**Background**

Makers of steel frames, seats and brackets weld small batches in tight cells and cannot find enough welders. They need a six-axis arc welding robot on its own pedestal, complete with wire feeder and torch. The controller and welding source stand apart. We expect to build 3,000 a year.

**Goals**

- Reach 1,440 mm to the wrist centre, with 12 kg at the tool flange and 10 kg of feeding gear on the upper arm.
- Turn at least ±150° at the base. With the torch fitted, bend the wrist at least 120° down and twist it ±180°.
- Move at 200°/s or more at base, shoulder and elbow, and 400°/s or more at the wrist.
- Repeat a torch position within 0.1 mm.
- Weld at 350 A, 60% duty, over two shifts.
- Let no cable hang loose between elbow and torch, where it would catch on fixtures.

**Constraints**

- Fixture tables are 700 to 900 mm high. The pedestal may cover 450 mm square.
- Cell hoists lift 250 kg, and the whole robot must stay below that.
- The arm's foot must also fit existing risers: four M16 on a 260 mm square.
- Torch mounts in the field need this tool face: 50 mm bore, 62 mm spigot, eight M4 and one 4 mm pin on a 56 mm circle.
- Current, gas, power and signals arrive at the back of the fixed foot.
- Spatter, fume and grinding dust: IP54. ISO 10218-1 applies, and no axis may drop when power fails.
- Manufacturing cost: €9,000 at most, without controller, source, feeder and torch.

We are a medium-sized machine builder with machining, welding, painting and assembly of our own. Regular suppliers cover casting, forging, moulding, sheet metal, gear cutting, heat treatment, electronics, cable assembly and catalogue drives.

## Design

**What the outstretched arm asks**

I start with the skeleton. The shoulder stands 155 mm ahead of the turning axis, the lower arm is 614 mm long, and the wrist centre lies 640 mm forward of the elbow and 200 mm above it. Stretched out, that gives 155 + 614 + √(640² + 200²) = 1,440 mm. The shoulder is 450 mm above the arm's foot, so a 350 mm pedestal puts it at 800 mm, the middle of the table heights.

The shoulder, L, is the hard axis. At full reach the flange is 1.38 m from it, so the payload asks 118 N × 1.38 m = 163 N m. The 10 kg on the upper arm add about 98 × 0.54 = 53 N m. With the arm's own weight I estimate 595 N m. A two-stage cycloidal reducer rated at 600 N m leaves 5 N m over that, too little to trust to an estimate. The next size gives 784 N m for 0.4 kg more, but it is dearer, and the cost aim has kept me on the smaller one so far. Weight beyond the shoulder therefore decides much of what follows.

The turn, S, is ruled by acceleration. Reaching 260°/s in 0.3 s means 15 rad/s². With about 79 kg m² at full reach, that asks 1,200 N m of a 1,390 N m peak. S gets the 784 N m reducer, mainly for its tilting capacity. Both axes use the same 1.3 kW motor and the same input gear, which saves a motor type and a gear.

At the elbow, U, the payload asks 118 × 0.77 = 91 N m, and fork and wrist, at an estimated 16.5 kg, add about 80. A 750 W motor through 101:1 gives 205 N m, which leaves 34 for the casing's own overhang, a moment still to be summed.

**An arm on one side**

A yoke with two legs would need a second bearing at each end and a wider casting. The cycloidal reducers have their own angular contact bearings, so one leg on the right can hang from the reducer faces. It bows outward: when the elbow folds up and back, the feeder swings past the waist. The feeder's motor reaches 113 mm to the right, and the inner face of the waist lies 138 mm out. The waist is about 100 by 64 mm outside with 12 mm walls, and the main harness runs inside it.

**Getting the torch cable through a moving wrist**

A solid wrist with the torch cable outside is cheaper, but then the cable swings among the fixtures. I run the 26 mm cable along the roll axis and out through the flange, in 50 mm bores. That rules out the usual nest of drive shafts through the forearm, because they would fill the same hole. So the bend and twist motors, 150 W each, ride in the fork, above the cable, and drive by toothed belts in the two prongs.

- Roll, R: a 200 W motor, a 50:1 strain wave reducer and a 54:80 spur pair, 74:1. It gives 31 N m rated. With the wrist bent square, the payload at the flange asks 118 × 0.1 = 12 N m plus the wrist's own weight.
- Bend, B: belt 24:36 and a 50:1 strain wave reducer, 75:1. It gives 24 N m against the same 12.
- Twist, T: belt 16:56, bevels 16:32 and spurs 14:80, 40:1. It gives 15 N m, enough for 12 kg standing 127 mm off the axis. The last spur wheel goes round the 50 mm bore and, at 81 mm across, still fits between the prongs, which stand 118 mm apart.

Play matters more than strength here. The roll gears are thinned by 0.05 mm each. At 60 mm radius that 0.1 mm becomes 0.85 mm at a torch tip 510 mm off the axis. So the roll pinion is split, and two 285 N springs at 28 mm hold both flanks in touch up to 2 × 285 × 0.028 × 80/54 = 24 N m. At the twist, an eccentric sleeve sets the spur pair to 0.01 mm.

A crossed roller bearing, 90 × 130 × 16, carries the roll shaft in front, and a ball bearing floats behind. The flange runs in one crossed roller bearing, 70 × 86 × 8.

**Cables round the turning axis**

A reducer with a hollow centre would let the cables rise through the middle, at a higher price. I keep the solid reducer on a column and lay two cable loops round it, in a greased HDPE liner inside the base drum. Power, signals and gas run in one 18 mm bundle, and welding current in the other.

At 60% duty, 350 A heats like 350 × √0.6 = 271 A, or 68 A in each of four 16 mm² cores. Together they measure 7.6 × (1 + 1/sin 45°) + 1.6 = 20 mm. One thick core would be simpler, but too stiff for the loop. The welding lead leaves the head by its own gland and climbs outside the lower arm to the feeder. The wrist's wires cross the roll axis in a loop of their own, which is reached through a window in the barrel.

**Materials and processes at 3,000 a year**

Turning head, lower arm, elbow casing, fork and wrist body are A356 sand castings. Welded steel would need a separate piece for each hub, lug and harness mouth. Permanent moulds would still need sand cores for the hollow waist and the wiring chambers, and five dear dies besides. Sand casting asks for draft, about 2.5 mm of stock on machined faces, and heavy places that a riser or chill can reach. The base loads no axis, so it is cast iron.

The pedestal is welded from S235 plate and a 160 × 8 square tube. A tilting moment of 2,145 N m gives only 9 MPa in the tube, so stiffness rules there; the 5 mm welds at its ends are still to be checked for fatigue. The two fork covers are die cast, with their screw holes cast in. Lids and brackets are laser-cut sheet, so they need no tools. Liner and loop guide are moulded. Spur gears are hobbed and hardened, and the bevel pair is bought lapped. Motors, reducers, belts, bearings, seals, feeder and torch are bought.

**Stops, seals and assembly**

Each motor has a brake. A steel dog stops S at 171.5°. Rubber buffers stop L and U about 1.5° past their ranges. Gaskets, glands, a lip seal between drum and head, and sintered drain plugs shut the wiring rooms.

The base goes on the pedestal first, then liner, S reducer and the open cable loops. The head is lowered over them, and its gland plate is threaded over the free cable ends. L reducer and lower arm follow. Elbow casing and wrist are built on the bench, and the wrist goes between the prongs before its bend reducer and trunnion enter from the sides. Belts are tensioned by slotted motor plates. In service, the fork covers open the belts, and the lid on the head lifts once the S and L motors are unplugged.

**Verdicts**

- Reach: met, 1,440 mm.
- Payloads: not yet shown. With the 12 kg centred at the flange, L bears an estimated 595 of 600 N m, and the thicker rims and the stronger stops at the elbow come on top. With its centre more than 40 mm beyond the flange, or less once these are added, the full payload would pass that rating at full reach. The 784 N m reducer alone would lift the limit only to the motor's 620 N m. So a lighter arm, or that reducer with a stronger motor, must be worked out before release, then proved by weighing.
- Travel: met. Base ±170°, of which ±150° must remain once S has its buffer; with the torch cable in, bend 135° down and twist ±210°. The cable is the price here: it also limits upward bend to 90° and roll to ±150°.
- Speed: met by gearing and motor speed, 230°/s at the slowest main axis and 470°/s at the wrist.
- Repeatability within 0.1 mm: to be tested.
- Welding at 350 A, 60%: 68 A a core; heating and two-shift life to be tested.
- No loose cable: to be tested. With the wrist straight the torch cable stays inside, but its bow between the prongs must be watched through the full bend. Behind the elbow the wire conduit still hangs free; the buyer must be asked whether the cell can carry it from above.
- Table height and pedestal: met, shoulder at 800 mm and foot 400 mm square.
- Mass: met on the estimate, 211 kg.
- Foot pattern, tool face and rear connections: met. Four M16 on a 260 mm square; 50 mm bore, 62 mm spigot, eight M4 and a 4 mm pin on 56 mm; all sockets on the back of the base.
- IP54 and holding without power: to be tested.
- ISO 10218-1: not met. It asks mechanical stops to hold at full speed and rated load without the controller's help. The buffers of L and U don't, nor does the dog of S.
- Cost and volume: not costed. Quotes and shop hours must be summed against the €9,000, and suppliers asked about 3,000 a year. Shared motors and gears, solid reducers, sand castings and flat sheet serve it.

The weak spots are narrow margins. S at full speed with a hard L ramp tilts the S reducer with an estimated 2,145 N m of 2,150 allowed, so the controller must hold the tilt to that limit, and lengthen L's ramp with the arm half raised. Hard S starts put an estimated 56 MPa on the lower arm's core holes, where about 60 can be endured. That is too close for a casting that carries the whole arm, so the rims of these holes must be thickened, by an amount still to be worked out and proved in a fatigue test; each 100 g there takes about 0.3 of the 5 N m left at L, and the tilt on S must be summed again. The welding lead flexes at an estimated 39 mm radius at its tightest, over the elbow, against 38 wanted, so its free length there must be reset for a wider bend and proved by flexing. The buffers take an overrun at teaching speed only; from full speed the controller must brake first. Buffers, lugs and post must instead be sized to catch L and U unaided at full speed and load, which may cost some degrees of travel. At 260°/s S brings ½ × 79 × 4.54² = 814 J to a bare steel dog that has no give, so it needs a buffer too. Over the 20° that the turn can spare each way, this still means 2,330 N m on average, which dog, base and arm must be shown to bear.

**An arm that must not break or run past its stops**

The model that follows still has the thin rims, the light stops of L and U, and the bare dog of S without a buffer. These changes hold up its release, because people work within reach of this arm.

design.py (build123d, millimetres) builds the pieces and their assembly, and ends with product, the parts list, where each made piece names the folder of its shop programs. Its other words: bodies: what moves as one, the first standing still; joins: how the copies of a body hold; joints: a tree, each at 0 in the pose drawn; couples: gears, screws, belts and cables; cables: drawn only; order: each copy with the way it comes from, and how far; show: about six seconds of the product at work; stands: false if it is held, hung or bolted down; mounted: what a wall, door or bench holds; slings: cloth or cord fast to two bodies; yearly: how many are made in a year; spec: the ratings, loads, sizes and flows of such a product; drives: what moves each axis; tools: tool points with their payload; harnesses: wires and cables with their ends, holds and runs, cut to length. Part 1 of 6:

FILE: design.py
"""Six-axis hollow-wrist arc welding robot, 12 kg, 1440 mm reach, on its pedestal, with wire feeder and torch.

The axes are S (turn), L (shoulder), U (elbow), R (roll), B (bend) and T (twist). Each casting is drawn in the frame of
its link: x forward, y to the robot's left, z up when the lower arm is upright and the upper arm level.
"""

import math
from bisect import bisect
from collections import defaultdict
from functools import cache
from itertools import accumulate, count
from typing import NamedTuple

from build123d import *


# ---------------------------------------------------------------- skeleton
SHOULDER_OUT, SHOULDER_UP = 155, 450
LOWER_ARM = 614
ROLL_UP, UPPER_ARM = 200, 640
FLANGE_OUT = 100
POSE = {"S": -2, "L": 5, "U": 18, "R": 0, "B": 70, "T": 0}  # from home; L, U and B count forward and down
TRAVEL = {"S": (-170, 170), "L": (-90, 155), "U": (-150, 85), "R": (-200, 200), "B": (-150, 150), "T": (-455, 455)}
FORE, LEFT, UP = Vector(1, 0, 0), Vector(0, 1, 0), Vector(0, 0, 1)
AFT, RIGHT, DOWN = -FORE, -LEFT, -UP

# ---------------------------------------------------------------- shop sizes
DRAFT = 1.5
STOCK = 2.5  # left on cast faces that are machined
LEAD_IN = 0.5
DRILLED = 14  # bores up to this are left as drilled
BEND_RADIUS, BEND_K = 1.25, 0.43  # in sheet thicknesses
PLAY = 0.03  # comes off spigots and shafts that slide home
SLOT_ROOM = 2  # a dowel's slot is so much longer than it is wide
EDGE_BREAK = 0.3  # on the cut edges that a hand meets
PT_3_8, PT_1_8 = 16.66, 9.73  # pipe threads of the grease plugs
GLAND_THREAD, WELD_GLAND_THREAD, WELD_THREAD, GAS_THREAD = 25, 32, 24, 14
PITCH = {3: 0.5, 4: 0.7, 5: 0.8, 6: 1, 8: 1.25, 10: 1.5, 12: 1.75, 16: 2, PT_3_8: 1.337, PT_1_8: 0.907, GLAND_THREAD: 1.5, WELD_GLAND_THREAD: 1.5, WELD_THREAD: 1.5, GAS_THREAD: 1}
CLEARANCE = {3: 3.4, 4: 4.5, 5: 5.5, 6: 6.6, 8: 9, 10: 11, 16: 18}
COUNTERBORE = {3: 6.5, 4: 8, 5: 10, 6: 11, 8: 14.5, 10: 17.5, 16: 32}
CAP_HEAD = {3: (5.5, 2.5), 4: (7, 3), 5: (8.5, 4), 6: (10, 5), 8: (13, 6), 10: (16, 8), 16: (24, 14)}  # ISO 4762: head, key
WASHER = {6: (12, 1.6), 8: (16, 1.6), 10: (20, 2)}  # ISO 7089, hardened: outside, thickness

# ---------------------------------------------------------------- pedestal
PEDESTAL_HEIGHT = 350
PEDESTAL_PLATE, PEDESTAL_TOP = 20, 330
PEDESTAL_FOOT, ANCHOR_SQUARE = 400, 340
COLUMN, COLUMN_WALL = 160, 8
GUSSET, GUSSET_THICK = (75, 95), 10

# ---------------------------------------------------------------- base
FOOT, FOOT_THICK, FOOT_BOLTS = 300, 18, 260
DRUM_R, DRUM_TOP, DRUM_WALL = 146, 170, 9
S_STOP_R, S_DOG_HALF, S_DOG_DROP = 165, 14, 12  # a steel dog under the lug of the skirt stops S at 171.5 degrees each way
S_RIB_HALF = 8  # the rib behind the drum that the dog meets
TROUGH_FLOOR, S_COLUMN_R, S_LOOP_R = 14, 96, 119  # a harness loop lies on each side of the column, within the drum
DRUM_SEAL, DRUM_SEAL_SINK = (272, 282, 8), 6  # a face seal in the drum's mouth, whose lip runs greased on the skirt
LINER_WALL, LINER_GAP, LINER_DRAFT = 2, 1, 1  # the loops run in a greased plastic liner
SADDLE_HALF, SADDLE_TOP = 36, 141  # its saddle, over the way to the socket box, carries their upper legs
GUIDE_R, GUIDE_WIDE, GUIDE_FLANGE, GUIDE_DEPTH, GUIDE_SWEEP = 109, 22, 14, 20, 284  # the upper legs roll into a gutter under the skirt
SPRUE_R, SPRUE_RELIEF = 110, (10, 1)  # in trough floor and skirt, for the sprue marks of liner and gutter
S_VENT_UP, DRAIN_GROOVE, DRAIN_FILTER = 94, (10, 2.5), (8, 8)
SOCKET_BOX_BACK, SOCKET_BOX_HALF, SOCKET_BOX_TOP = -280, 110, 122

# ---------------------------------------------------------------- turning head
SKIRT_R, SKIRT_BOTTOM, SKIRT_TOP = 149, 172, 204
SHOULDER_R, SHOULDER_FACE = 92, -42  # the rim of the L reducer lies between this face and the lower arm
TOWER = [  # z, x from and to, y from and to, fullness, parting
    (178, -74, 140, -126, 118, 2.2, 0), (204, -76, 160, -135, 122, 2.6, 0), (238, -76, 184, -130, 116, 3, 0), (270, -72, 203, -99, 108, 3.4, 0),
    (306, -48, 218, -73, 100, 4, 0), (350, 10, 232, -58, 93, 4.4, 0), (400, 56, 241, -57, 86, 4.6, 0), (452, 68, 244, -57, 84, 4.6, 0)]
TOWER_WALL, TOWER_BLEND, CHEEK_BLEND, S_MOTOR_WELL = 11, 6, 24, 78  # the well is so wide each way from the S axis
# A cross wall ahead of the well closes the tower to a box under the shoulder. An arch at its foot joins the two rooms.
SHOULDER_WALL, SHOULDER_SOFFIT, CROSS_WALL_ARCH = 14, 347, (30, 256)  # outer wall and roof of the box; half width and top of the arch
CHEEK_LINE = [(-130, 250), (20, 288), (150, 345), (270, 375)]  # top of the left cheek, under the L motor
CABLE_BOX_BACK, CABLE_BOX_FRONT, CABLE_BOX_HALF, CABLE_BOX_TOP, CABLE_BOX_FLOOR = -222, 5, 148, 246, 192
CABLE_BOX_WALL, LID_FRONT, LID_STRIP = 11, -79, -87  # the box runs on along the right of the tower as a strip
LID_SEAM, LID_BRIDGE = 2, (22, 12)  # gland plate and lid meet on a bridge across the box
SIDE_WINDOW_AT, SIDE_WINDOW, SIDE_PANEL, SIDE_SCREWS_APART = Vector(-120, CABLE_BOX_HALF, 213), (56, 28), (90, 60), (76, 46)  # hand hole on the left of the box
LEDGE_FRONT, LEDGE_HALF = 66, 138  # a ledge on each side, ahead of the cable box
LIFTING_LUG, LIFTING_LUG_SIDES, LIFTING_LUG_LEAN = 40, (-2, 16), 40  # behind the top of the shoulder, clear of a driver on the S carrier's screws
LIFTING_EYE, LIFTING_EYE_OUT = 21, 106
L_ANVIL, L_ANVIL_FACE, L_OVERRUN = 22, -66, 1.5  # a pad under the arm's hub bears the home mark of L; the arm's buffer meets it squarely, so many degrees past the forward end
L_REAR_STOP, STOP_POST_FOOT = Vector(30, -77, 376), 262  # as far past the rear end, the arm's lug meets a buffer on a post beside the S motor
STOP_POST_SIDE = [(-50, STOP_POST_FOOT, 6), (120, STOP_POST_FOOT, 0), (120, 322, 0), (L_REAR_STOP.X + 10, L_REAR_STOP.Z + STOCK, 8),
                  (L_REAR_STOP.X - 10, L_REAR_STOP.Z + STOCK, 4), (L_REAR_STOP.X - 10, 297, 16), (-50, 297, 28)]  # x, z, corner radius
STOP_POST_PLAN = [(-55, -67, 0), (-55, -87, 0), (60, -87, 60), (112, -46, 0), (S_MOTOR_WELL + 4, -46, 0), (S_MOTOR_WELL + 4, -67, 18)]  # x, y, corner radius

# ---------------------------------------------------------------- lower arm
ARM = [  # z, to the right from and to, x from and to, fullness, parting
    (-30, 70, 104, -70, 70, 3.5, 0), (28, 67, 119, -82, 80, 3.5, 0), (80, 68, 151, -82, 64, 4, 0), (130, 98, 184, -80, 46, 4.5, 0),
    (180, 129, 199, -79, 34, 4.5, 0), (250, 138, 202, -78, 24, 4.5, 0), (380, 138, 202, -74, 21, 4.5, 0), (435, 131, 200, -70, 24, 4.5, 0),
    (495, 98, 174, -63, 33, 4.2, 0), (555, 65, 136, -56, 45, 3.6, 0), (618, 63, 109, -52, 52, 3.2, 0)]
ARM_WALL, ARM_MOUTH_WALL = 12, 14  # the wall thickens inward round the upper mouth
LOWER_HUB_R, LOWER_HUB = 94, (-68, -110)
UPPER_HUB_R, UPPER_HUB = 58, (-57, -114)
ARM_WAY_X, ARM_WAY_Y = -27, -171  # line of the harness through the waist
ARM_MOUTHS = ((66, 186), (428, 554))  # where the harness enters and leaves
ARM_CORE_HOLES, ARM_CORE_HOLE = (228, 398), 44
ARM_CLAMP_HOLES = ((27, 260), (27, 280), (39, 248), (39, 292))  # M5 for a user's cable clamps, on the inner face: from the harness line each way, and z
ARM_SPOT_FACE, ARM_SPOT_FLOOR = 7, -146  # the two rearmost lie on the rounded corner, and are spot faced
L_STOP, U_STOP = Vector(-27, -60, 113), Vector(-14, -68, 518)  # seats of the buffers that meet head and elbow casing just past the forward ends of travel
L_LUG, L_LUG_BACK = [(-120, 101, 8), (-49, 101, 8), (-49, 126, 20), (-60, 152, 8), (-135, 152, 8)], -60  # y, z, corner radius; its end slants to pass the S motor
BUFFER_D, BUFFER_HIGH = 20, 10

# ---------------------------------------------------------------- elbow casing
ELBOW_R, ELBOW_FACE, U_MOTOR_FACE = 80, -55, 48
CASING_BACK, CASING_FRONT, DECK = 80, 260, 84
BARREL_R, BARREL_NOSE_R, BARREL_KNEE = 86, 78, 190
BARREL_PAD, BARREL_PAD_HALF, BARREL_PAD_TOP = (146, 242), 24, 297  # raised flat on top of the barrel
CASING_RIM, CASING_RIM_FRONT = 4, 98  # a raised band round the back of barrel and gear case
ANVIL, ANVIL_FACE, HOME_HOLE = (83, 108, -11, 25), -73, 8  # the U buffer meets this lug; its hole takes the gauge pin for U's home
WEB = [  # z, x from and to, y from and to, fullness, parting
    (-52, -30, 54, -44, 36, 4, 0), (0, -70, 122, -51, 42, 4, 0), (50, -68, 180, -52, 43, 4, 0), (90, -62, 222, -54, 47, 4, 0),
    (130, -30, 252, -64, 60, 3.6, 0), (175, 10, 256, -76, 76, 3.2, 0)]
GEAR_CASE = [(-4, 118, 0), (-4, 282, 0), (-92, 279, 40), (-162, 244, 34), (-162, 123, 34)]  # y, z, corner radius
GEAR_CASE_FRONT = 162
HOOD = [(27, 88, 8), (118, 88, 16), (118, 141, 10), (36, 141, 20), (16, 120, 14)]  # x, z, corner radius; its back leans, and faces the lower arm squarely at the upper end of U
HOOD_IN, HOOD_OUT, HOOD_MOUTH = 104, 174, (50, -139)
HOOD_WALL, HOOD_END_WALL, HOOD_BLEND = 9, 8, 4  # the hood is hollow right to its front, under the gear case
HOOD_BUFFER_OUT, HOOD_BACK_WALL = 12, 12  # a buffer on the hood's thicker back, so far from its inner end, meets the lower arm just past the upper end of U
HAND_HOLE_AT, HAND_HOLE, HAND_HOLE_BOSS = Vector(124, 56, 62), 62, 84
WEB_HOLE_AT, WEB_HOLE = Vector(CASING_BACK, 6, DECK + 17), 25  # the wrist's wires enter here
LOOP_WINDOW_AT, LOOP_WINDOW, LOOP_LAND, LOOP_COVER_THICK = Vector(185, BARREL_R + 2, ROLL_UP), (74, 68), 12, 3  # on the left of the barrel, over the wrist's wiring loop

# ---------------------------------------------------------------- fork, from the wrist centre
FORK_ROOT, FORK_HALF, FORK_TIP_R = -370, 82, 54
FORK_BACK = [(-44, 53, 60), (-150, 82, 400), (-250, 102, 300), (-366, 100, 18)]  # x, z, corner radius, from the tip to the root
FORK_BELLY = [(-366, -8, 22), (-315, -6, 80), (-255, 12, 120), (-150, -6, 500), (-56, -32, 60)]  # and back
FORK_CONE = [  # x, z from and to, y from and to, fullness, parting
    (-375, -76, 76, -76, 76, 2, 0), (-360, -75, 76, -76, 76, 2.05, 0), (-325, -54, 76, -74, 74, 2.6, 0), (-290, -26, 76, -72, 72, 3.2, 0), (-245, 16, 76, -68, 68, 4, 0)]
CHANNEL_HALF, CHANNEL_ROOF, CHANNEL_END, CROTCH = 45, 27, -323, -206
PRONG_INSIDE, WRIST_SWING = (-54, 64), 128
B_INDEX_PAD, B_INDEX_FACE = (48, 60, -2, 14), -68  # for the home mark of B, on the tip of the right prong
FORK_RIM, FORK_WALL, BULKHEAD = 10, 6, 64
GASKET, COVER_DEPTH, COVER_WALL, COVER_LAND = 1, 13, 2.5, 4
GASKET_FITTED = 0.8 * GASKET

# ---------------------------------------------------------------- wrist
WRIST_HEAD = [(-51, -40, 25), (-28, -72, 18), (30, -72, 18), (60, -36, 25), (60, 38, 25), (30, 75, 12), (-28, 75, 12), (-51, 42, 25)]  # y, z, corner radius
WRIST_BACK, WRIST_FRONT, CAP_FRONT = 46, 77, 94
EAR_INSIDE, RIGHT_EAR, LEFT_EAR = 26, -38, 62

RIGHT_EAR_FORM = [(58, -52, 0), (58, 52, 0), (-49, 48, 47), (-49, -48, 47)]  # x, z, corner radius
LEFT_EAR_FORM = [(58, -44, 0), (58, 44, 0), (-42, 41, 16), (-42, -41, 16)]
HOLLOW = 50  # clear bore of roll shaft and flange
TOOL_SPIGOT, TOOL_CIRCLE, TOOL_PIN_ANGLE = 62, 56, 22.5

# ---------------------------------------------------------------- welding gear
ADAPTER_D, ADAPTER_FRONT, ADAPTER_FLAT = 84, 122, -36
STAY_THICK, STAY_HALF, STAY_SINK = 15, 25, 5.5
TORCH_CLAMP, TORCH_D = (192, 238), 44
SENSOR_LEAD_D, SENSOR_LEAD_AT, SENSOR_TIES, CABLE_TIE = 4, (-27, -38), (195.5, 234.5), (4.8, 1.2)  # the lead lies in the nook between clamp and stay
NECK_START, NECK_BEND, NECK_ANGLE, NECK_REACH = 345, 402, 36, 128
FEEDER_X, FEEDER_Y, FEEDER_TOP = (-205, -55), (-25, 25), 240
BRACKET_THICK, BRACKET_BACK, BRACKET_HALF = 6, -310, 52
SLEEVE_D, SLEEVE_CUFF, SLEEVE_WALL, SLEEVE_FOLD, CUFF_STRAP = 50, 38, 1.5, 20, 1
# The torch cable is 10 longer than its way through a straight wrist. It bows up between the prongs, below their backs, and leans into the hollow flange.
TORCH_BOW = [("fork", -270, 0, 0), ("fork", -110, 32, 12), ("wrist", WRIST_BACK, 6, -8)]  # link, x, z, slope in degrees
WELD_CORES, WELD_CORE_MM2, WELD_CORE_D, WELD_SLEEVE_WALL = 4, 16, 7.6, 0.8  # the cores of the welding lead, over their insulation, and its sleeve
WELD_CABLE_D = math.ceil(WELD_CORE_D * (1 + 1 / math.sin(math.pi / WELD_CORES)) + 2 * WELD_SLEEVE_WALL)  # over the sleeve: the size of its clips, clamps and gland
WELD_GLAND_FLATS, WELD_GLAND_TAIL = 36, 8  # its nut is set with two flats along the strip of the cable box
WELD_STUD = Vector(-68, -28, 146)
CABLE_STAY_THICK, CABLE_STAY_SIDE, CABLE_STAY_HALF = 3, 45, 11  # it clamps the welding cable ahead of the feeder's stud
CABLE_STAY_TIP = 8  # it ends so far above the clip's screw, under the round corner of the feeder's motor


# ---------------------------------------------------------------- drives
class Servo(NamedTuple):
    square: float
    flange: float
    spigot: float
    circle: float
    screw: int
    shaft: tuple  # diameter, length
    body: float
    lengths: tuple  # stator, brake, encoder
    plugs: tuple  # power, encoder
    socket: tuple = ()  # a sealed round power socket: thread, height
    seal: tuple = ()  # the oil seal of a shaft that stands in a reducer's grease: outside, width


class Cycloid(NamedTuple):
    rim: float
    spigot: float
    carrier: float
    length: float
    flange: tuple  # from the carrier's face
    case_circle: float
    carrier_circle: float
    screw: int  # nine of them hold the carrier, in three groups
    spread: float  # degrees between those of a group
    module: float
    pin: float
    throw: float


SERVO_1300 = Servo(130, 12, 110, 145, 8, (19, 32), 114, (116, 32, 32), ("M23 6", "M12 8"), (23, 16), (30, 5))
SERVO_750 = Servo(80, 8, 70, 90, 6, (19, 34), 80, (72, 36, 30), ("M17 6", "M12 8"), (17, 20), (30, 5))
SERVO_200 = Servo(60, 6, 50, 70, 4, (8, 25), 60, (54, 28, 24), ("M17 6", "M12 8"), (17, 13), (15, 3))
SERVO_150 = Servo(40, 5, 30, 46, 4, (8, 25), 40, (66, 30, 22), ("Micro-Fit 2x3", "JST GH 7"))  # inside the sealed fork
CYCLOID_80 = Cycloid(189, 160, 142, 74, (18, 44), 175, 108, 10, 25, 1.5, 6, 1.3)
CYCLOID_60 = Cycloid(183, 160, 140, 69.5, (16, 40), 172, 106, 10, 25, 1.5, 6, 1.3)
CYCLOID_25 = Cycloid(133, 113, 94, 62, (16, 38), 123, 76, 8, 28, 1, 4, 0.85)
RING_PINS, INPUT_TEETH, CRANK_TEETH, SHIFT = 40, 12, 30, 0.3
THINNING = 0.1  # off each tooth of the gears that run ahead of a reducer
DISCS = ((22.1, 32.9), (33.1, 43.9))
CARRIER_RECESS, MOTOR_WALL = 4, 48
O_RING_RECESS = 1.15  # for the 1.5 cord under a main motor's nose
MOTOR_BASE_D, MOTOR_BASE_CIRCLE, MOTOR_BASE_RIM, MOTOR_BASE_FLANGE, MOTOR_BASE_SINK, S_GREASE_WAY = 160, 172, 186, 12, 2, 196
KEY, SHAFT_FLAT = 6, 3.3  # key of the 19 mm shafts; flat of the 8 mm shafts, from the axis
WAVE_RATIO, WAVE_HUB, WAVE_SPIGOT, WAVE_RIM, WAVE_FLANGE, WAVE_BACK = 50, 38, 63, 79, (26, 34), 48  # strain wave unit, size 17
WAVE_CIRCLES = (27, 71)
WAVE_WEB = 2  # the end screw clamps this floor of the R wave generator's hub on the end of the motor's shaft
ROLL_MODULE, ROLL_TEETH, ROLL_FACE, ROLL_THINNING = 1.5, (54, 80), (112, 130), 0.05
# The roll pinion is split. Two springs turn its loose half against the fixed one with 2 x 285 N at 28 mm, which keeps both flanks of the roll gear in touch up to 24 N m at R.
PINION_SPLIT, SCISSOR_JOURNAL, SCISSOR_SPRING_R, SCISSOR_SPRING, SCISSOR_SPRING_FREE = 123, 40, 28, (8, 20), 25
# Two reamed holes pass both halves, and are in line when the teeth are. On the bench a taper drift in one winds the springs, and a setting pin 5 x 60 in the other holds them.
# The pin goes into mesh with the pinion and is drawn out forward through the gear case's drain, which is then plugged.
SETTING_HOLE, SETTING_HOLE_R, SETTING_ANGLES = 5, 31, (90, 270)
ROLL_TUBE, ROLL_GEAR_SEAT, ROLL_GEAR_SHRINK, ROLL_BOLT_R = 62, 58, 0.04, 37
ROLL_BEARING_BACK, ROLL_BEARING_FRONT, NOSE_NIP = 241, 257, 0.2  # the nose ring's spigot presses the bearing's outer ring, and its flange stays clear of the casing
ROLL_BEARING_MIDDLE, ROLL_SHOULDER = (ROLL_BEARING_BACK + ROLL_BEARING_FRONT) / 2, ROLL_BEARING_BACK - 6  # it is greased through its outer ring, between two lip seals
PARTITION, PINION_ROOM = (131, 141), 134
BELT_PITCH, BELT_CORD, GROOVE_DEPTH, GROOVE_MOUTH, GROOVE_FLOOR = 3, 0.38, 1.25, (2.1, 0.3), (1.56, 0.9)  # HTD 3M; width and corner radius
B_PULLEYS, B_BELT, B_BELT_Y = (24, 36), 603, (81, 87)
T_PULLEYS, T_BELT, T_BELT_Y = (16, 56), 789, (80.5, 88.5)
PULLEY_SEAT, PULLEY_FACE, PULLEY_SHOULDER, CLAMP_HUB, CLAMP_HUB_D = 78.5, (80, 89.3), 12, (69.7, 77.5), 22
WRIST_MOTOR_UP, MOTOR_PLATE = 64, 5
BEVEL_TEETH, BEVEL_FACE, BEVEL_THINNING, BEVEL_SHIM = (16, 32), 5.5, 0.015, 0.2  # module 1; a shim behind each gear sets the mesh
TWIST_TEETH, TWIST_FACE, TWIST_THINNING = (14, 80), (59.5, 69), 0.005  # module 1
CARTRIDGE_D, SLEEVE_GROUND, ECCENTRIC = 19, 18.99, 0.15  # the transfer shaft's sleeve is turned, 30 degrees each way at most, until the spur pair has 0.01 of play
# T's peak of 30 N m puts 890 N on the transfer shaft's needle bearing (6200 static) and 310 N on its 688 (590 static).
NEEDLE_PLAY, NEEDLE_PRESS = 0.005, 0.015  # shaft h5, seat N6
# The bevel gear is pressed on and keyed. At 0.01, the least that its fit scatters to, friction alone holds 13 N m against a peak of 5.25.
BEVEL_PRESS, BEVEL_HUB, BEVEL_KEY, BEVEL_KEY_AT, BEVEL_KEYWAY = 0.016, 13, (2, 2, 8), (2.8, 16.5), 5  # key DIN 6885: wide, high, long; its seat from the axis and along it
# The flange runs in one preloaded crossed roller bearing (370 N m static), whose rings are both pressed in and clamped: the inner by a ring nut, the outer by the cap.
# Its thin rings pass any interference on to the rollers, so both seats are gauged and paired with a bearing, to 0.005 tight at most.
FLANGE_BEARING, FLANGE_BEARING_PRESS, FLANGE_THREAD, FLANGE_NUT_D, FLANGE_NUT_FRONT = 71, 0.004, (68, 1), 75, 85
SPUR_ROOM_D, SPUR_ROOM_FLOOR, FLANGE_SEALS = 82.2, 55, (49, 86)
BEARINGS = {"608": (8, 22, 7), "688": (8, 16, 5), "6811": (55, 72, 9), "6812": (60, 78, 10), "RAU7008": (70, 86, 8), "RB9016": (90, 130, 16)}
NEEDLE_BEARING = (12, 16, 10)  # HK 1210
BEVEL_FLANGE = (25, 1.5)  # the bevel pinion's two bearings are F608, with a flange on the outer ring: outside, width
SEALS = {"Roll gear seal": (62, 78, 6), "Roll rear seal": (55, 65, 5), "Roll nose seal": (100, 115, 6), "Flange seal": (65, 78, 6), "Flange rear seal": (55, 65, 5),
         **{f"Reducer seal {size}": (unit.carrier - 1.2, unit.carrier + 10, 6) for size, unit in ((80, CYCLOID_80), (60, CYCLOID_60), (25, CYCLOID_25))}}
BOARD, BOARD_HOLES, BOARD_LIFT, CELL_AT = (46, 34, 1.6), [(-19, -2), (19, -2)], 2, (0, 8.5)
BOARD_SOCKETS = {"J1": (-15, -11), "J2": (-1, -11), "J3": (14, -11)}
LINE_NETS, ENCODER_NETS = ("+24V", "GND", "DATA+", "DATA-", "SCREEN"), ("+5V", "GND", "VBAT", "GND", "DATA+", "DATA-", "SCREEN")
LINE_D, ENCODER_LEAD_D, MOTOR_LEAD_D, WEB_BUNDLE_D = 3.2, 3.4, 7, 9
CLIPS = {"Weld cable clip": WELD_CABLE_D, "Deck clip": 15, "Wrist clip": 8.5}
LOOP_CLAMP, LOOP_CLAMP_BORES, LOOP_CLAMP_SCREW = 24, {"Main": 18, "Weld": WELD_CABLE_D}, (14, 6.5)  # long, and high under its screws; the place of these from the bore
LOOP_CLAMP_WALL = 3  # round the bore
S_LOOPS, S_CLAMP_ANGLE, S_BEND_ANGLE = {"Main": -1, "Weld": 1}, 150, 50  # the side of each loop; angles from the front of its two clamps, and of its rolling bend at S = 0


# ================================================================ sculpted bodies
def section(x, y0, y1, z0, z1, n, mid, slope):
    """The outline across X at x: y0 to y1 wide at height mid, z0 to z1 high. n: 2 an ellipse, 6 nearly square. Both halves lean in from mid by slope."""
    y, half, edges = (y0 + y1) / 2, (y1 - y0) / 2, []
    for high in (z1 - mid, z0 - mid):
        lean = min(slope * abs(high), 0.6 * half)
        turns = [k * math.pi / 400 for k in range(401)]
        rise = [abs(math.sin(t)) ** (2 / n) if 0 < k < 400 else 0 for k, t in enumerate(turns)]
        fine = [Vector(x, y + (half - lean * r) * math.copysign(abs(math.cos(t)) ** (2 / n), math.cos(t)), mid + high * r) for t, r in zip(turns, rise)]
        run = [0, *accumulate((b - a).length for a, b in zip(fine, fine[1:]))]
        spots = [(bisect(run, s := run[-1] * k / 12) - 1, s) for k in range(1, 12)]
        points = [fine[0], *(fine[i] + (fine[i + 1] - fine[i]) * ((s - run[i]) / (run[i + 1] - run[i])) for i, s in spots), fine[-1]]
        ways = [Vector(0, -lean, way * high).normalized() * (run[-1] / 12) for way in (1, -1)]
        edges.append(Edge.make_spline(points, ways, parameters=list(range(13)), scale=False))
    return Wire(edges)


def even(rows):
    """Rows at even steps, on curves that pass through the given ones and never overshoot them."""
    steps = [math.hypot(b[0] - a[0], max(abs(v - u) for u, v in zip(a[1:5], b[1:5]))) for a, b in zip(rows, rows[1:])]
    rates = [[(v - u) / h for u, v in zip(a, b)] for a, b, h in zip(rows, rows[1:], steps)]
    slopes = [rates[0], *([2 * p * q / (p + q) if p * q > 0 else 0 for p, q in zip(a, b)] for a, b in zip(rates, rates[1:])), rates[-1]]
    out, count = [], min(max(round(sum(steps) / 25), 10), 30)
    for i in range(count):
        s, k = i * sum(steps) / (count - 1), 0
        while k < len(steps) - 1 and s > steps[k]:
            s, k = s - steps[k], k + 1
        t, h = s / steps[k], steps[k]
        out.append([(1 + 2 * t) * (1 - t) ** 2 * a + t * (1 - t) ** 2 * h * p + t * t * (3 - 2 * t) * b + t * t * (t - 1) * h * q
                    for a, b, p, q in zip(rows[k], rows[k + 1], slopes[k], slopes[k + 1])])
    return out


def neighbours(rows):
    return [(rows[max(k - 1, 0)], rows[min(k + 1, len(rows) - 1)]) for k in range(len(rows))]


def body(rows, at, wall=0.0):
    """A smooth solid through rows (x, y0, y1, z0, z1, n, mid) along the X of plane at; with wall, the room inside it."""
    rows = even([(r[0], *(r[i] + wall * math.hypot(1, (b[i] - a[i]) / (b[0] - a[0])) * (1 if i % 2 else -1) for i in range(1, 5)), *r[5:])
                 for r, (a, b) in zip(rows, neighbours(rows))])
    steep = [min(math.hypot(1, max(abs(b[1] - a[1]), abs(b[2] - a[2])) / (b[0] - a[0])), 4) for a, b in neighbours(rows)]
    return Solid.make_loft([at * section(*r, math.tan(math.radians(DRAFT)) * s) for r, s in zip(rows, steep)])


# ================================================================ plain features
SIDE = Plane.XZ  # sketches in x and z; its normal points to the right
RISING = Plane(origin=(0, 0, 0), x_dir=UP, z_dir=LEFT)  # rows that go up a casting parted across y


def polar(r, angle):
    return r * math.cos(math.radians(angle)), r * math.sin(math.radians(angle))


def spaced(count, first=0):
    return [first + 360 * k / count for k in range(count)]


def facing(at, way, turn=0):
    """The place at a point with its z along way; its x points forward (left, on a lengthwise axis) and is then turned."""
    return Plane(origin=at, x_dir=LEFT if abs(Vector(way).X) > 0.9 else FORE, z_dir=way).location * Rot(0, 0, turn)


def point(place, *at):
    return (place * Pos(*at)).position


def heading(place, way):
    return point(place, way) - place.position


def ring(place, r, angles, z=0):
    return [point(place, *polar(r, a), z) for a in angles]


def outline(corners):
    """A flat face through corners (x, y, radius)."""
    arcs = []
    for k, (x, y, r) in enumerate(corners):
        at = Vector(x, y)
        back, on = ((Vector(*corners[j % len(corners)][:2]) - at).normalized() for j in (k - 1, k + 1))
        half = math.radians(back.get_angle(on)) / 2
        arcs.append((at + back * (r / math.tan(half)), at + (back + on).normalized() * (r / math.sin(half) - r), at + on * (r / math.tan(half))))
    edges = []
    for (a, m, b), following in zip(arcs, arcs[1:] + arcs[:1]):
        edges += [Edge.make_three_point_arc(a, m, b)] if (a - b).length > 1e-6 else []
        edges += [Edge.make_line(b, following[0])] if (b - following[0]).length > 1e-6 else []
    face = Face(Wire(edges))
    return face if face.normal_at().Z > 0 else -face


def oblong(x0, x1, y0, y1, r=0):
    return [(x0, y0, r), (x1, y0, r), (x1, y1, r), (x0, y1, r)]


def centred(width, height, r, at=(0, 0)):
    return oblong(at[0] - width / 2, at[0] + width / 2, at[1] - height / 2, at[1] + height / 2, r)


def inset(corners, by):
    """The corners of an outline that lies further in all round."""
    points = [Vector(x, y) for x, y, _ in corners]
    hand = math.copysign(1, sum(a.cross(b).Z for a, b in zip(points, points[1:] + points[:1])))
    out = []
    for k, at in enumerate(points):
        before, after = (at - points[k - 1]).normalized(), (points[(k + 1) % len(points)] - at).normalized()
        moved = at + UP.cross(before + after) * (hand * by / (1 + before.dot(after)))
        r = corners[k][2]
        out.append((moved.X, moved.Y, r and max(r - by * hand * math.copysign(1, before.cross(after).Z), 1)))
    return out


def prism(corners, plane, start, end):
    return Solid.extrude(plane.offset(start) * outline(corners), plane.z_dir * (end - start))


def drafted(corners, plane, *ends, edge=0, draft=DRAFT):
    """An outline drawn from its plane to one or two ends, narrowing by the draft; edge rounds the rim at each end."""
    with BuildPart() as part:
        for end in ends:
            half = Solid.extrude_taper(outline(corners), UP * abs(end), draft)
            half = half.fillet(edge, half.edges().group_by(Axis.Z)[-1]) if edge else half
            add((half if end > 0 else half.mirror(Plane.XY)).moved(plane.location))
    return part.part


def rod(at, way, d, length, draft=0):
    """A round boss or core from a point along a way."""
    place = Plane(origin=at, z_dir=way)
    if draft:
        return Solid.make_cone(d / 2, d / 2 - length * math.tan(math.radians(draft)), length, place)
    return Solid.make_cylinder(d / 2, length, place)


def block(x0, x1, y0, y1, z0, z1):
    return Solid.make_box(x1 - x0, y1 - y0, z1 - z0, Plane(origin=(x0, y0, z0)))


def spun(corners, place=Location()):
    """Corners (r, z, radius) revolved about the z of a place."""
    return Solid.revolve(Plane.XZ * outline(corners), 360, Axis.Z).moved(place)


# ================================================================ machined features
class Cut(NamedTuple):
    """A round feature: "drill", "sink" (flat bottom), "tap", "ream", "mill", or "seat" (a finished bore with a lead-in)."""
    kind: str
    at: Vector  # middle of its mouth
    way: Vector  # out of the work
    d: float
    depth: float
    over: float = 0  # stock above the mouth
    cored: float = 0  # hole that is there already

    @property
    def pilot(self):
        """Diameter and depth of the drill that goes first."""
        if self.kind == "tap":
            core = self.d - PITCH[self.d]
            return round(core * 2) / 2 if core > 13 else round(core + 0.01, 1), self.depth + 2 * PITCH[self.d]
        return (self.d - (0.2 if self.d < 13 else 0.5), self.depth + 1) if self.kind == "ream" else (self.d, self.depth)

    def solid(self):
        r, (pilot, deep) = self.d / 2, self.pilot
        tip = pilot / 2 / math.tan(math.radians(59)) if self.kind in ("drill", "tap", "ream") else 0
        mouth = [(r + LEAD_IN, self.over), (r + LEAD_IN, 0), (r, -LEAD_IN)] if self.kind == "seat" else [(r, self.over)]
        corners = dict.fromkeys([(0, self.over), *mouth, (r, -self.depth), (pilot / 2, -self.depth), (pilot / 2, -deep), (0, -deep - tip)])
        return spun([(*c, 0) for c in corners], facing(self.at, self.way, 37))


class Flat(NamedTuple):
    """A milled "face", a "pocket" with walls, or a "slot" with finished flanks: all that stands within an outline, up to over above its plane."""
    kind: str
    plane: Plane
    corners: list
    over: float

    @property
    def way(self):
        return self.plane.z_dir * math.copysign(1, self.over)

    def solid(self):
        return prism(self.corners, self.plane, 0, self.over)


class Screws(NamedTuple):
    """A set of screws: where their heads bear, the way to the driver, and the thickness that they clamp."""
    size: int
    length: float
    points: list
    way: Vector
    grip: float
    kind: str = "Cap screw"

    def holes(self, sink=0, past=1):
        """Clearance holes, under counterbores if sink is given."""
        wide = WASHER[self.size][0] + 1 if self.kind == "Washer screw" else COUNTERBORE[self.size]
        sinks = [Cut("sink", p, self.way, wide, 0, sink) for p in self.points if sink]
        return sinks + [Cut("drill", p, self.way, CLEARANCE[self.size], self.grip + past) for p in self.points]

    def taps(self, depth=0, over=0):
        shank = self.length - (WASHER[self.size][1] if self.kind == "Washer screw" else 0)
        depth = depth or math.ceil(shank - self.grip + 2 * PITCH[self.size])
        return [Cut("tap", p - self.way * self.grip, self.way, self.size, depth, over) for p in self.points]


class Dowels(NamedTuple):
    """Pins across a joint face: half of each is pressed into one piece, and the other half stands out along way."""
    d: int
    length: int
    points: list
    way: Vector

    def seats(self):
        return [Cut("ream", p, self.way, self.d, self.length / 2) for p in self.points]

    def slot(self, spigot=None, room=SLOT_ROOM):
        """A spigot about this point locates the other piece, or else the first pin; the last pin only clocks it, in a slot that points there."""
        *located, clocking = self.points
        depth, toward = self.length / 2 + 1, (located[0] if located else spigot) - clocking
        floor = Plane(origin=clocking + self.way * depth, x_dir=toward - self.way * toward.dot(self.way), z_dir=-self.way)
        return Flat("slot", floor, centred(self.d + room, self.d, self.d / 2), depth)

    def holes(self, spigot=None):
        return [*(Cut("ream", p, -self.way, self.d, self.length / 2 + 1) for p in self.points[:-1]), self.slot(spigot)]


class Turned(NamedTuple):
    """A lathe part about z: outside and inside as steps (diameter, where it ends) from start."""
    start: float
    outside: list
    inside: list = ()
    edge: float = LEAD_IN

    def line(self, steps, side):
        """Points (r, z) along the outside (side 1) or the bore (-1), with every outward corner chamfered."""
        points, z0 = [], self.start
        for k, (d, z1) in enumerate(steps):
            before, after = (min(self.edge, max(side * (d - steps[j][0]) / 4, 0)) if 0 <= j < len(steps) else self.edge for j in (k - 1, k + 1))
            before, after = (0, 0) if side < 0 and d <= DRILLED else (before, after)
            points += [(d / 2 - side * before, z0), (d / 2, z0 + before), (d / 2, z1 - after), (d / 2 - side * after, z1)]
            z0 = z1
        return list(dict.fromkeys(points))

    @property
    def end(self):
        return self.outside[-1][1]

    def section(self):
        bore = self.line(self.inside or [(0, self.end)], -1)
        return Plane.XZ * outline([(*p, 0) for p in self.line(self.outside, 1) + bore[::-1]])


class Sheet(NamedTuple):
    """A sheet part: its flat outline, round holes (x, y, d), windows, tapped holes (x, y, size), and a bend (where it starts in x, angle) that lifts the +x end."""
    thickness: float
    corners: list
    holes: list = ()
    windows: list = ()
    taps: list = ()
    bend: tuple = ()

    @property
    def allowance(self):
        return bend_allowance(self.thickness, self.bend[1])

    def flat(self):
        cut_out = [outline(w) for w in self.windows] + [Face(Wire.make_circle(d / 2, Plane(origin=(x, y)))) for x, y, d in self.holes]
        return (outline(self.corners) - cut_out if cut_out else outline(self.corners)).face()


def journal_d(name):
    """A bearing's inner ring is pressed on: m5, or k5 if it is small."""
    bore = BEARINGS[name][0]
    return bore + (0.02 if bore > 50 else 0.006)


def housing_d(name):
    """A bearing's outer ring slides home."""
    return BEARINGS[name][1] + PLAY


def bend_allowance(thickness, angle):
    return math.radians(angle) * thickness * (BEND_RADIUS + BEND_K)


def within(place, cuts):
    """Cuts of a link, in the frame of a piece that sits at a place on it."""
    return [c._replace(at=point(place.inverse(), c.at), way=heading(place.inverse(), c.way)) for c in cuts]


def machine(cuts):
    """Takes the cuts off the part being built."""
    add([c.solid() for c in cuts], mode=Mode.SUBTRACT)


def bolted(size, length, place, circle, angles, seat, grip, kind="Cap screw"):
    """Screws round the z of a place, with their heads at height seat; they reach through grip, downward if it is negative."""
    return Screws(size, length, ring(place, circle / 2, angles, seat), heading(place, UP if grip < 0 else DOWN), abs(grip), kind)


def port(at, way, thread, reach, depth=12):
    """A grease port: spot face, passage and the thread for its plug."""
    tap = Cut("tap", Vector(at), way, thread, depth)
    return [Cut("sink", tap.at, way, math.ceil(thread) + 4, 0, 6), Cut("drill", tap.at, way, tap.pilot[0], reach), tap]


# ================================================================ teeth
def flank(module, teeth, shift, thinning):
    """Root radius, and points (radius, half the tooth's angle) up an involute flank of 20 degrees."""
    pitch, press = module * teeth / 2, math.radians(20)
    base, root, tip = pitch * math.cos(press), pitch + module * (shift - 1.25), pitch + module * (shift + 1.1)
    involute = lambda a: math.tan(a) - a
    half = (module * (math.pi / 2 + 2 * shift * math.tan(press)) - thinning) / (2 * pitch) + involute(press)
    low = max(base, root)
    return root, [(r, math.degrees(half - involute(math.acos(base / r)))) for r in (low, 0.6 * low + 0.4 * tip, tip)]


def tip_d(module, teeth, shift=0.0):
    return module * (teeth + 2 + 2 * shift)


def tooth_gaps(module, teeth, span, shift, thinning):
    """The gaps of a spur gear that has a tooth on +x."""
    root, side = flank(module, teeth, shift, thinning)
    near, far = ([Vector(*polar(r, a if k else 360 / teeth - a), span[0]) for r, a in side] for k in (1, 0))
    floor = [Vector(*polar(root, a), span[0]) for a in (side[0][1], 360 / teeth - side[0][1]) if root < side[0][0]]
    edges = [Edge.make_three_point_arc(*near), Edge.make_three_point_arc(near[-1], (*polar(side[-1][0], 180 / teeth), span[0]), far[-1]), Edge.make_three_point_arc(*far),
             *Wire.make_polygon([near[0], *floor, far[0]], close=False).edges()]
    gap = Solid.extrude(Face(Wire(edges)), UP * (span[1] - span[0]))
    return [gap.rotate(Axis.Z, a) for a in spaced(teeth)]


def on_cone(teeth, height, inward=0):
    """Point (r, z) of a bevel gear with its apex at the origin: height above the pitch cone at the heel, carried inward along the tooth."""
    cone, reach = math.atan2(teeth, sum(BEVEL_TEETH) - teeth), math.hypot(*BEVEL_TEETH) / 2
    return tuple((1 - inward / reach) * v for v in (reach * math.sin(cone) + height * math.cos(cone), reach * math.cos(cone) - height * math.sin(cone)))

def bevel_gaps(teeth):
    """The gaps of a straight bevel gear, from its equivalent spur gear on the back cone."""
    virtual = teeth / math.cos(math.atan2(teeth, sum(BEVEL_TEETH) - teeth))
    root, side = flank(1, virtual, 0, BEVEL_THINNING)
    side.append((side[-1][0] + 0.5, side[-1][1]))

    def across(inward):
        def spot(radius, half, hand):
            r, z = on_cone(teeth, radius - virtual / 2, inward)
            return Vector(*polar(r, 180 / teeth + hand * (180 - half * virtual) / teeth), z)
        near, far = ([spot(r, a, hand) for r, a in side] for hand in (-1, 1))
        floor = [spot(root, side[0][1], hand) for hand in (-1, 1) if root < side[0][0]]
        return [*near[::-1], *floor, *far]
    toe, heel = across(BEVEL_FACE + 2), across(-2)
    walls = [[toe[k - 1], toe[k], heel[k], heel[k - 1]] for k in range(len(toe))]
    caps = [[e[k], e[k + 1], e[-k - 2], e[-k - 1]] for e in (toe, heel) for k in range(len(e) // 2 - 1)]
    gap = Solid(Shell([Face(Wire.make_polygon(w)) for w in walls + caps])).fix()
    return [gap.rotate(Axis.Z, a) for a in spaced(teeth)]


def flatted_bore():
    """Corners of the broached hole that takes an 8 mm shaft with a flat on +x."""
    edge = math.degrees(math.acos((SHAFT_FLAT + 0.02) / 4.02))
    return [polar(4.02, edge + (360 - 2 * edge) * k / 30) for k in range(31)]


def pulley_d(teeth):
    return round(teeth * BELT_PITCH / math.pi - 2 * BELT_CORD, 2)


def belt_span(pulleys, length):
    """Distance between the pulleys' axes that a belt's length gives."""
    small, large = (t * BELT_PITCH / math.pi for t in pulleys)
    straight = length - math.pi * (small + large) / 2
    return (straight + math.sqrt(straight ** 2 - 2 * (large - small) ** 2)) / 4


# ================================================================ where the drives sit on their links, and their screws
def carrier_screws(length, unit, place, grip, kind="Washer screw"):
    """Class 12.9, tightened to 38 kN (M10) or 24 kN (M8): friction holds 2700 N m at S and L and 1230 at U, and the dowel more."""
    return bolted(unit.screw, length, place, unit.carrier_circle, [a + k * unit.spread for a in spaced(3, 60) for k in (-1, 0, 1)], -grip, grip, kind)


def carrier_dowel(unit, place):
    return Dowels(unit.screw, 24, ring(place, unit.carrier_circle / 2 - 1.5 * unit.screw, [180]), heading(place, DOWN))


def motor_screws(servo, place, length):
    return bolted(servo.screw, length, place, servo.circle, spaced(4, 45), -servo.flange, servo.flange)


def board_screws(place):
    return Screws(3, 8, [point(place, x, y, BOARD[2]) for x, y in BOARD_HOLES], heading(place, UP), BOARD[2] + BOARD_LIFT)


class Clip(NamedTuple):
    """A cushioned P-clip: its screw stands at a point on a face, its loop lies to one side."""
    name: str
    at: tuple
    way: Vector
    side: tuple
    screw_length: int = 10

    @property
    def place(self):
        return Plane(origin=self.at, x_dir=self.side, z_dir=self.way).location

    @property
    def screw(self):
        return Screws(5, self.screw_length, [point(self.place, 0, 0, 2)], self.way, 2)

    def seat(self):
        return [Cut("sink", point(self.place, 10, 0, 0), self.way, 35, 0, 5), *self.screw.taps()]


def loop_centre(d):
    return d / 2 + 8, 0, d / 2 + 3


def square(side, z):
    return [Vector(x * side / 2, y * side / 2, z) for x in (-1, 1) for y in (-1, 1)]


# pedestal, base and head
FOOT_SCREWS = Screws(16, 40, square(FOOT_BOLTS, FOOT_THICK + 3), UP, FOOT_THICK + 3)
FOOT_PINS = [Vector(FOOT_BOLTS / 2 + 2, y, 0) for y in (-100, 100)]
# Each drain is shut by a sintered filter plug, which lets air and condensed water out and no dust in.
BASE_DRAINS = ring(Location(), 112, (55, 125, 235, 305))  # they also hold the casting on the mill
HEAD_DRAINS = [Vector(x, y, CABLE_BOX_FLOOR) for x, y in ((-198, -116), (-198, 30), (-100, 126), (-100, -126))]  # likewise
S_REDUCER = facing((0, 0, SKIRT_BOTTOM + CARRIER_RECESS), DOWN, -90)
S_MOTOR = facing(point(S_REDUCER, 0, 0, -MOTOR_WALL), DOWN, 180)
S_COLUMN_TOP = point(S_REDUCER, 0, 0, CYCLOID_80.flange[1]).Z
S_CASE_SCREWS = bolted(8, 40, S_REDUCER, CYCLOID_80.case_circle, spaced(16, 11.25), CYCLOID_80.flange[0], CYCLOID_80.flange[1] - CYCLOID_80.flange[0])
S_CARRIER_SCREWS, S_CARRIER_DOWEL = carrier_screws(40, CYCLOID_80, S_REDUCER, 28, "Cap screw"), carrier_dowel(CYCLOID_80, S_REDUCER)
MOTOR_BASE_SCREWS = bolted(6, 30, Location(), MOTOR_BASE_CIRCLE, spaced(16, 11.25), SKIRT_BOTTOM + MOTOR_BASE_SINK, MOTOR_BASE_FLANGE - MOTOR_BASE_SINK)
MOTOR_BASE_DOWEL = Dowels(6, 16, [Vector(MOTOR_BASE_CIRCLE / 2, 0, SKIRT_BOTTOM + MOTOR_BASE_FLANGE)], DOWN)
STOP_DOG_SCREWS = Screws(8, 25, [Vector((SKIRT_R + S_STOP_R) / 2, side * S_DOG_HALF / 2, SKIRT_BOTTOM - S_DOG_DROP) for side in (-1, 1)], DOWN, S_DOG_DROP)
S_MOTOR_SCREWS = motor_screws(SERVO_1300, S_MOTOR, 25)
L_REDUCER = facing((SHOULDER_OUT, -28, SHOULDER_UP), RIGHT, 90)
L_MOTOR = facing(point(L_REDUCER, 0, 0, -MOTOR_WALL), RIGHT, -90)
L_CARRIER_SCREWS, L_CARRIER_DOWEL = carrier_screws(45, CYCLOID_60, L_REDUCER, 30), carrier_dowel(CYCLOID_60, L_REDUCER)
L_MOTOR_SCREWS = motor_screws(SERVO_1300, L_MOTOR, 25)
SOCKET_PLATE = facing((SOCKET_BOX_BACK - GASKET_FITTED, 0, SOCKET_BOX_TOP / 2), AFT)
SOCKET_PLATE_THICK, MAIN_SOCKET_AT, S_VENT_AT, GROMMET_HOLE = 4, (0, 18), (0, SOCKET_BOX_TOP / 2 - S_VENT_UP), 22
MAIN_SOCKET_HOLES, MAIN_SOCKET_TAIL = (130, 32), 12  # housing size 24 B
WELD_SOCKET_AT, GAS_UNION_AT, WELD_SOCKET_TAIL, GAS_UNION_TAIL = (62, -31), (-62, -31), 22, 18
SOCKET_PLATE_SCREWS = Screws(5, 12, [point(SOCKET_PLATE, x, y, SOCKET_PLATE_THICK) for x in (-99, 99) for y in (-44, 0, 44)], AFT, SOCKET_PLATE_THICK + GASKET_FITTED)
MAIN_SOCKET = SOCKET_PLATE * Pos(*MAIN_SOCKET_AT, SOCKET_PLATE_THICK)
WELD_SOCKET, GAS_UNION = (SOCKET_PLATE * Pos(*at, SOCKET_PLATE_THICK) for at in (WELD_SOCKET_AT, GAS_UNION_AT))
MAIN_SOCKET_SCREWS = Screws(4, 8, [point(MAIN_SOCKET, x * MAIN_SOCKET_HOLES[0] / 2, y * MAIN_SOCKET_HOLES[1] / 2, 4) for x in (-1, 1) for y in (-1, 1)], AFT, 4)
S_VENT, GREASE_PIPE = Cut("tap", Vector(2 - S_COLUMN_R, 0, S_VENT_UP), AFT, PT_3_8, 21, 4), (17, 200)  # a pipe brings the S reducer's lower port out through the socket plate
EARTH_PAD = Vector(-156, 62, 44)  # in the socket box; the ring terminal lies between it and the screw's head
EARTH_SCREW = Screws(5, 10, [EARTH_PAD + AFT], AFT, 1)
LID_THICK = 3
LID_TOP = CABLE_BOX_TOP + GASKET_FITTED + LID_THICK
LID_SCREWS, GLAND_PLATE_SCREWS = (Screws(4, 10, [Vector(x, y, LID_TOP) for x, y in spots], UP, LID_THICK + GASKET_FITTED, "Button screw") for spots in (
    ((-216, -76), (-216, 6), (-216, 88), (-190, 142), (-110, 142), (-85, 70), (-85, -3), (-85, -76), (-150, -80)),
    ((-216, -96), (-190, -142), (-100, -142), (-5, -142), (-52, -92), (-135, -92))))
LID_GLAND, WELD_GLAND, CABLE_ENTRY = (facing((x, y, LID_TOP), UP) for x, y in ((-28, -117), (-74, -117), (-124, 94)))
ENTRY_FRAME, ENTRY_WINDOW = (50, 66, 12), 40
ENTRY_HOLES = {"S": (10, -10, MOTOR_LEAD_D), "L": (10, 10, MOTOR_LEAD_D), "S encoder": (-11, -10, ENCODER_LEAD_D), "L encoder": (-11, 10, ENCODER_LEAD_D)}
ENTRY_SCREWS = Screws(4, 16, [point(CABLE_ENTRY, 0, y, ENTRY_FRAME[2]) for y in (-27, 27)], UP, ENTRY_FRAME[2])
HEAD_BOARD = facing((-176, 92, CABLE_BOX_FLOOR + BOARD_LIFT), UP, 90)
LIFTING_PLACE = facing((SHOULDER_OUT, 0, SHOULDER_UP), RIGHT, 90 + LIFTING_LUG_LEAN) * Pos(LIFTING_EYE_OUT, 0, 0)
SIDE_PAD = facing(SIDE_WINDOW_AT, LEFT)
SIDE_COVER = SIDE_PAD * Pos(0, 0, GASKET_FITTED)
SIDE_COVER_SCREWS = Screws(5, 12, [point(SIDE_COVER, x * SIDE_SCREWS_APART[0] / 2, y * SIDE_SCREWS_APART[1] / 2, LID_THICK) for x in (-1, 1) for y in (-1, 1)], LEFT, LID_THICK + GASKET_FITTED)
BOX_CLIP = Clip("Weld cable clip", (-172, -48, CABLE_BOX_FLOOR - 1.5), UP, FORE)
# The lower clamps of the S loops are shut in the open trough, the upper ones while the head hangs over the base.
TROUGH_CLAMPS, SKIRT_CLAMPS = ({name: Rot(0, 0, side * S_CLAMP_ANGLE) * facing((S_LOOP_R, 0, z), way, 180) for name, side in S_LOOPS.items()}
                               for z, way in ((TROUGH_FLOOR + LINER_WALL, UP), (SKIRT_BOTTOM, DOWN)))
LOOP_CLAMP_HOLES = [Vector(LOOP_CLAMP_SCREW[0], side * LOOP_CLAMP_SCREW[1], LOOP_CLAMP) for side in (-1, 1)]
TROUGH_SCREWS, SKIRT_SCREWS = (Screws(4, 35, [point(clamp, p) for clamp in clamps.values() for p in LOOP_CLAMP_HOLES], way, LOOP_CLAMP + under)
                               for clamps, way, under in ((TROUGH_CLAMPS, UP, LINER_WALL), (SKIRT_CLAMPS, DOWN, 0)))
GUIDE_SCREWS = Screws(4, 10, ring(Location(), GUIDE_R - GUIDE_FLANGE / 2, (-130, -45, 45, 130), SKIRT_BOTTOM - LINER_WALL), DOWN, LINER_WALL, "Button screw")

# lower arm
L_CASE = facing((0, L_REDUCER.position.Y, 0), RIGHT, 90)
L_CASE_SCREWS = bolted(6, 45, L_CASE, CYCLOID_60.case_circle, [67.5 + 15 * k for k in range(16)], 71, -31, "Washer screw")
L_CASE_DOWEL = Dowels(6, 16, ring(L_CASE, CYCLOID_60.case_circle / 2, [35], CYCLOID_60.flange[1]), RIGHT)  # under the arm's root, where no screw can go
U_REDUCER = facing((0, UPPER_HUB[0] - CARRIER_RECESS, LOWER_ARM), LEFT, 90)
U_CARRIER_SCREWS, U_CARRIER_DOWEL = carrier_screws(50, CYCLOID_25, U_REDUCER, 37), carrier_dowel(CYCLOID_25, U_REDUCER)
ARM_PAD, ARM_BAR, ARM_BAR_HALF, ARM_TIES = -146, (158, 452), 9, (174, 436)
ARM_BAR_SCREWS = Screws(5, 12, [Vector(ARM_WAY_X, -140, z) for z in (285, 340)], LEFT, 6)
ARM_EARTH = Vector(ARM_WAY_X, ARM_PAD, ARM_CORE_HOLES[0])  # on the harness bar, behind the lower core hole; the bar's screws bear on bare metal
ARM_EARTH_SCREW = Screws(4, 6, [ARM_EARTH + LEFT], LEFT, 1)
BUFFER_TAPS, REAR_BUFFER_TAP = [Cut("tap", stop, FORE, 6, 10) for stop in (L_STOP, U_STOP)], Cut("tap", L_REAR_STOP, UP, 6, 10)
ARM_SPOT_FACES = [Cut("sink", Vector(ARM_WAY_X - x, ARM_SPOT_FLOOR, z), LEFT, ARM_SPOT_FACE, 0, 5) for x, z in ARM_CLAMP_HOLES[2:]]
ARM_CLAMP_TAPS = [*(Cut("tap", Vector(ARM_WAY_X + side * x, -140, z), LEFT, 5, 12, 3) for side, holes in ((-1, ARM_CLAMP_HOLES[:2]), (1, ARM_CLAMP_HOLES)) for x, z in holes),
                  *(Cut("tap", spot.at, LEFT, 5, 14) for spot in ARM_SPOT_FACES)]
ARM_CLIPS = [Clip("Weld cable clip", (-26, -199, z), RIGHT, AFT) for z in (212, 404)]

# elbow casing
U_CASE = facing((0, U_REDUCER.position.Y, 0), LEFT)
U_CASE_SCREWS = bolted(5, 35, U_CASE, CYCLOID_25.case_circle, spaced(16, 11.25), 16, 22)
U_MOTOR = facing((0, U_MOTOR_FACE, 0), RIGHT)
U_MOTOR_SCREWS = motor_screws(SERVO_750, U_MOTOR, 20)
ROLL_AXIS = facing((0, 0, ROLL_UP), FORE)
PINION_AXIS = facing((0, -ROLL_MODULE * sum(ROLL_TEETH) / 2, ROLL_UP), FORE)
GEAR_COVER_BACK = CASING_BACK - 16
R_REDUCER = facing(point(PINION_AXIS, 0, 0, CASING_BACK + WAVE_FLANGE[1]), AFT)
R_MOTOR = facing(point(PINION_AXIS, 0, 0, GEAR_COVER_BACK + 2), FORE)
R_SHAFT_END = (R_REDUCER.position - point(R_MOTOR, 0, 0, SERVO_200.shaft[1])).X  # along the reducer
R_MOTOR_SCREWS = motor_screws(SERVO_200, R_MOTOR, 12)
R_REDUCER_SCREWS = bolted(4, 16, R_REDUCER, WAVE_CIRCLES[1], spaced(8, 22.5), WAVE_FLANGE[0], 8)
R_PINION_SCREWS = bolted(5, 20, R_REDUCER, WAVE_CIRCLES[0], spaced(6), -12, 12)
R_DRAIN = Cut("tap", point(PINION_AXIS, *polar(SETTING_HOLE_R, SETTING_ANGLES[1] + 180 / ROLL_TEETH[0]), GEAR_CASE_FRONT - 6), FORE, PT_1_8, 28, 2)
GEAR_COVER_SCREWS = Screws(5, 20, [*ring(ROLL_AXIS, 75, (0, 55, 110, -55, -110), 71), *ring(PINION_AXIS, 54, (75, 150, 210, 285), 71)], AFT, 9)
GEAR_COVER_DOWELS = Dowels(5, 14, ring(ROLL_AXIS, 75, (-130, 28), CASING_BACK), AFT)
NOSE_SCREWS = bolted(4, 12, ROLL_AXIS, 142, spaced(8, 22.5), CASING_FRONT + 4, -4)
HAND_COVER = facing(HAND_HOLE_AT + LEFT * GASKET_FITTED, LEFT)
HAND_COVER_SCREWS = bolted(4, 12, HAND_COVER, 73, spaced(4, 45), 4, -4 - GASKET_FITTED, "Button screw")
ELBOW_BOARD = facing(point(HAND_COVER, 0, 0, -5 - BOARD_LIFT), RIGHT)
BRACKET_SCREWS = Screws(6, 16, [Vector(x, y, DECK + BRACKET_THICK) for x in (-42, 6) for y in (-12, 24)], UP, BRACKET_THICK)
FEEDER_SCREWS = Screws(6, 16, [Vector(x, y, DECK) for x in (-190, -105) for y in (-30, 30)], DOWN, BRACKET_THICK)
CABLE_STAY_SCREWS = Screws(5, 8, [Vector(x, -CABLE_STAY_SIDE, DECK + BRACKET_THICK + CABLE_STAY_THICK) for x in (-55, -41)], UP, CABLE_STAY_THICK)
STUD_CLIP = Clip("Weld cable clip", (WELD_STUD.X - loop_centre(WELD_CABLE_D)[2], -CABLE_STAY_SIDE, WELD_STUD.Z - loop_centre(WELD_CABLE_D)[0]), FORE, UP, CABLE_STAY_SCREWS.length)
CONDUIT_EYE = Vector(BRACKET_BACK, 0, ROLL_UP)  # in line with the feeder's inlet
HOOD_BACK = Edge.make_line(*((x, -HOOD_IN, z) for x, z, _ in (HOOD[-1], HOOD[0])))
HOOD_BUFFER = Plane(origin=HOOD_BACK @ 0.5, x_dir=HOOD_BACK % 0.5, z_dir=(HOOD_BACK % 0.5).cross(RIGHT)).location * Rot(-DRAFT, 0, 0) * Pos(0, HOOD_BUFFER_OUT, 0)
HOOD_BUFFER_TAP = Cut("tap", HOOD_BUFFER.position, heading(HOOD_BUFFER, UP), 6, HOOD_BACK_WALL + 2 * PITCH[6], 1)
WEB_GROMMET = facing(WEB_HOLE_AT, FORE)
WEB_HOLES = {"web": (-4.5, -1.5, WEB_BUNDLE_D), "U encoder": (7, -2, ENCODER_LEAD_D), "R encoder": (3.5, 6.5, ENCODER_LEAD_D)}
DECK_CLIP = Clip("Deck clip", (30, -34, DECK), UP, FORE)
# The screws of both clips of the R loop face its window when R stands at 0.
LOOP_CLIP = Clip("Wrist clip", (PARTITION[1] + 20, 48, ROLL_UP - 16), LEFT, AFT)
LOOP_CLIP_SEAT, LOOP_CLIP_TAPPED = Cut("sink", Vector(LOOP_CLIP.at), LEFT, 22, 0, 4), 14  # its lug is tapped right through
LOOP_PAD = facing(LOOP_WINDOW_AT, LEFT)
LOOP_COVER, LOOP_PANEL = LOOP_PAD * Pos(0, 0, GASKET_FITTED), centred(*(side + 2 * LOOP_LAND for side in LOOP_WINDOW), 10)
LOOP_COVER_SCREWS = Screws(4, 10, [point(LOOP_COVER, x * (LOOP_WINDOW[0] / 2 + 5), y * (LOOP_WINDOW[1] / 2 + 5), LOOP_COVER_THICK) for x in (-1, 1) for y in (-1, 0, 1)],
                           LEFT, LOOP_COVER_THICK + GASKET_FITTED, "Button screw")
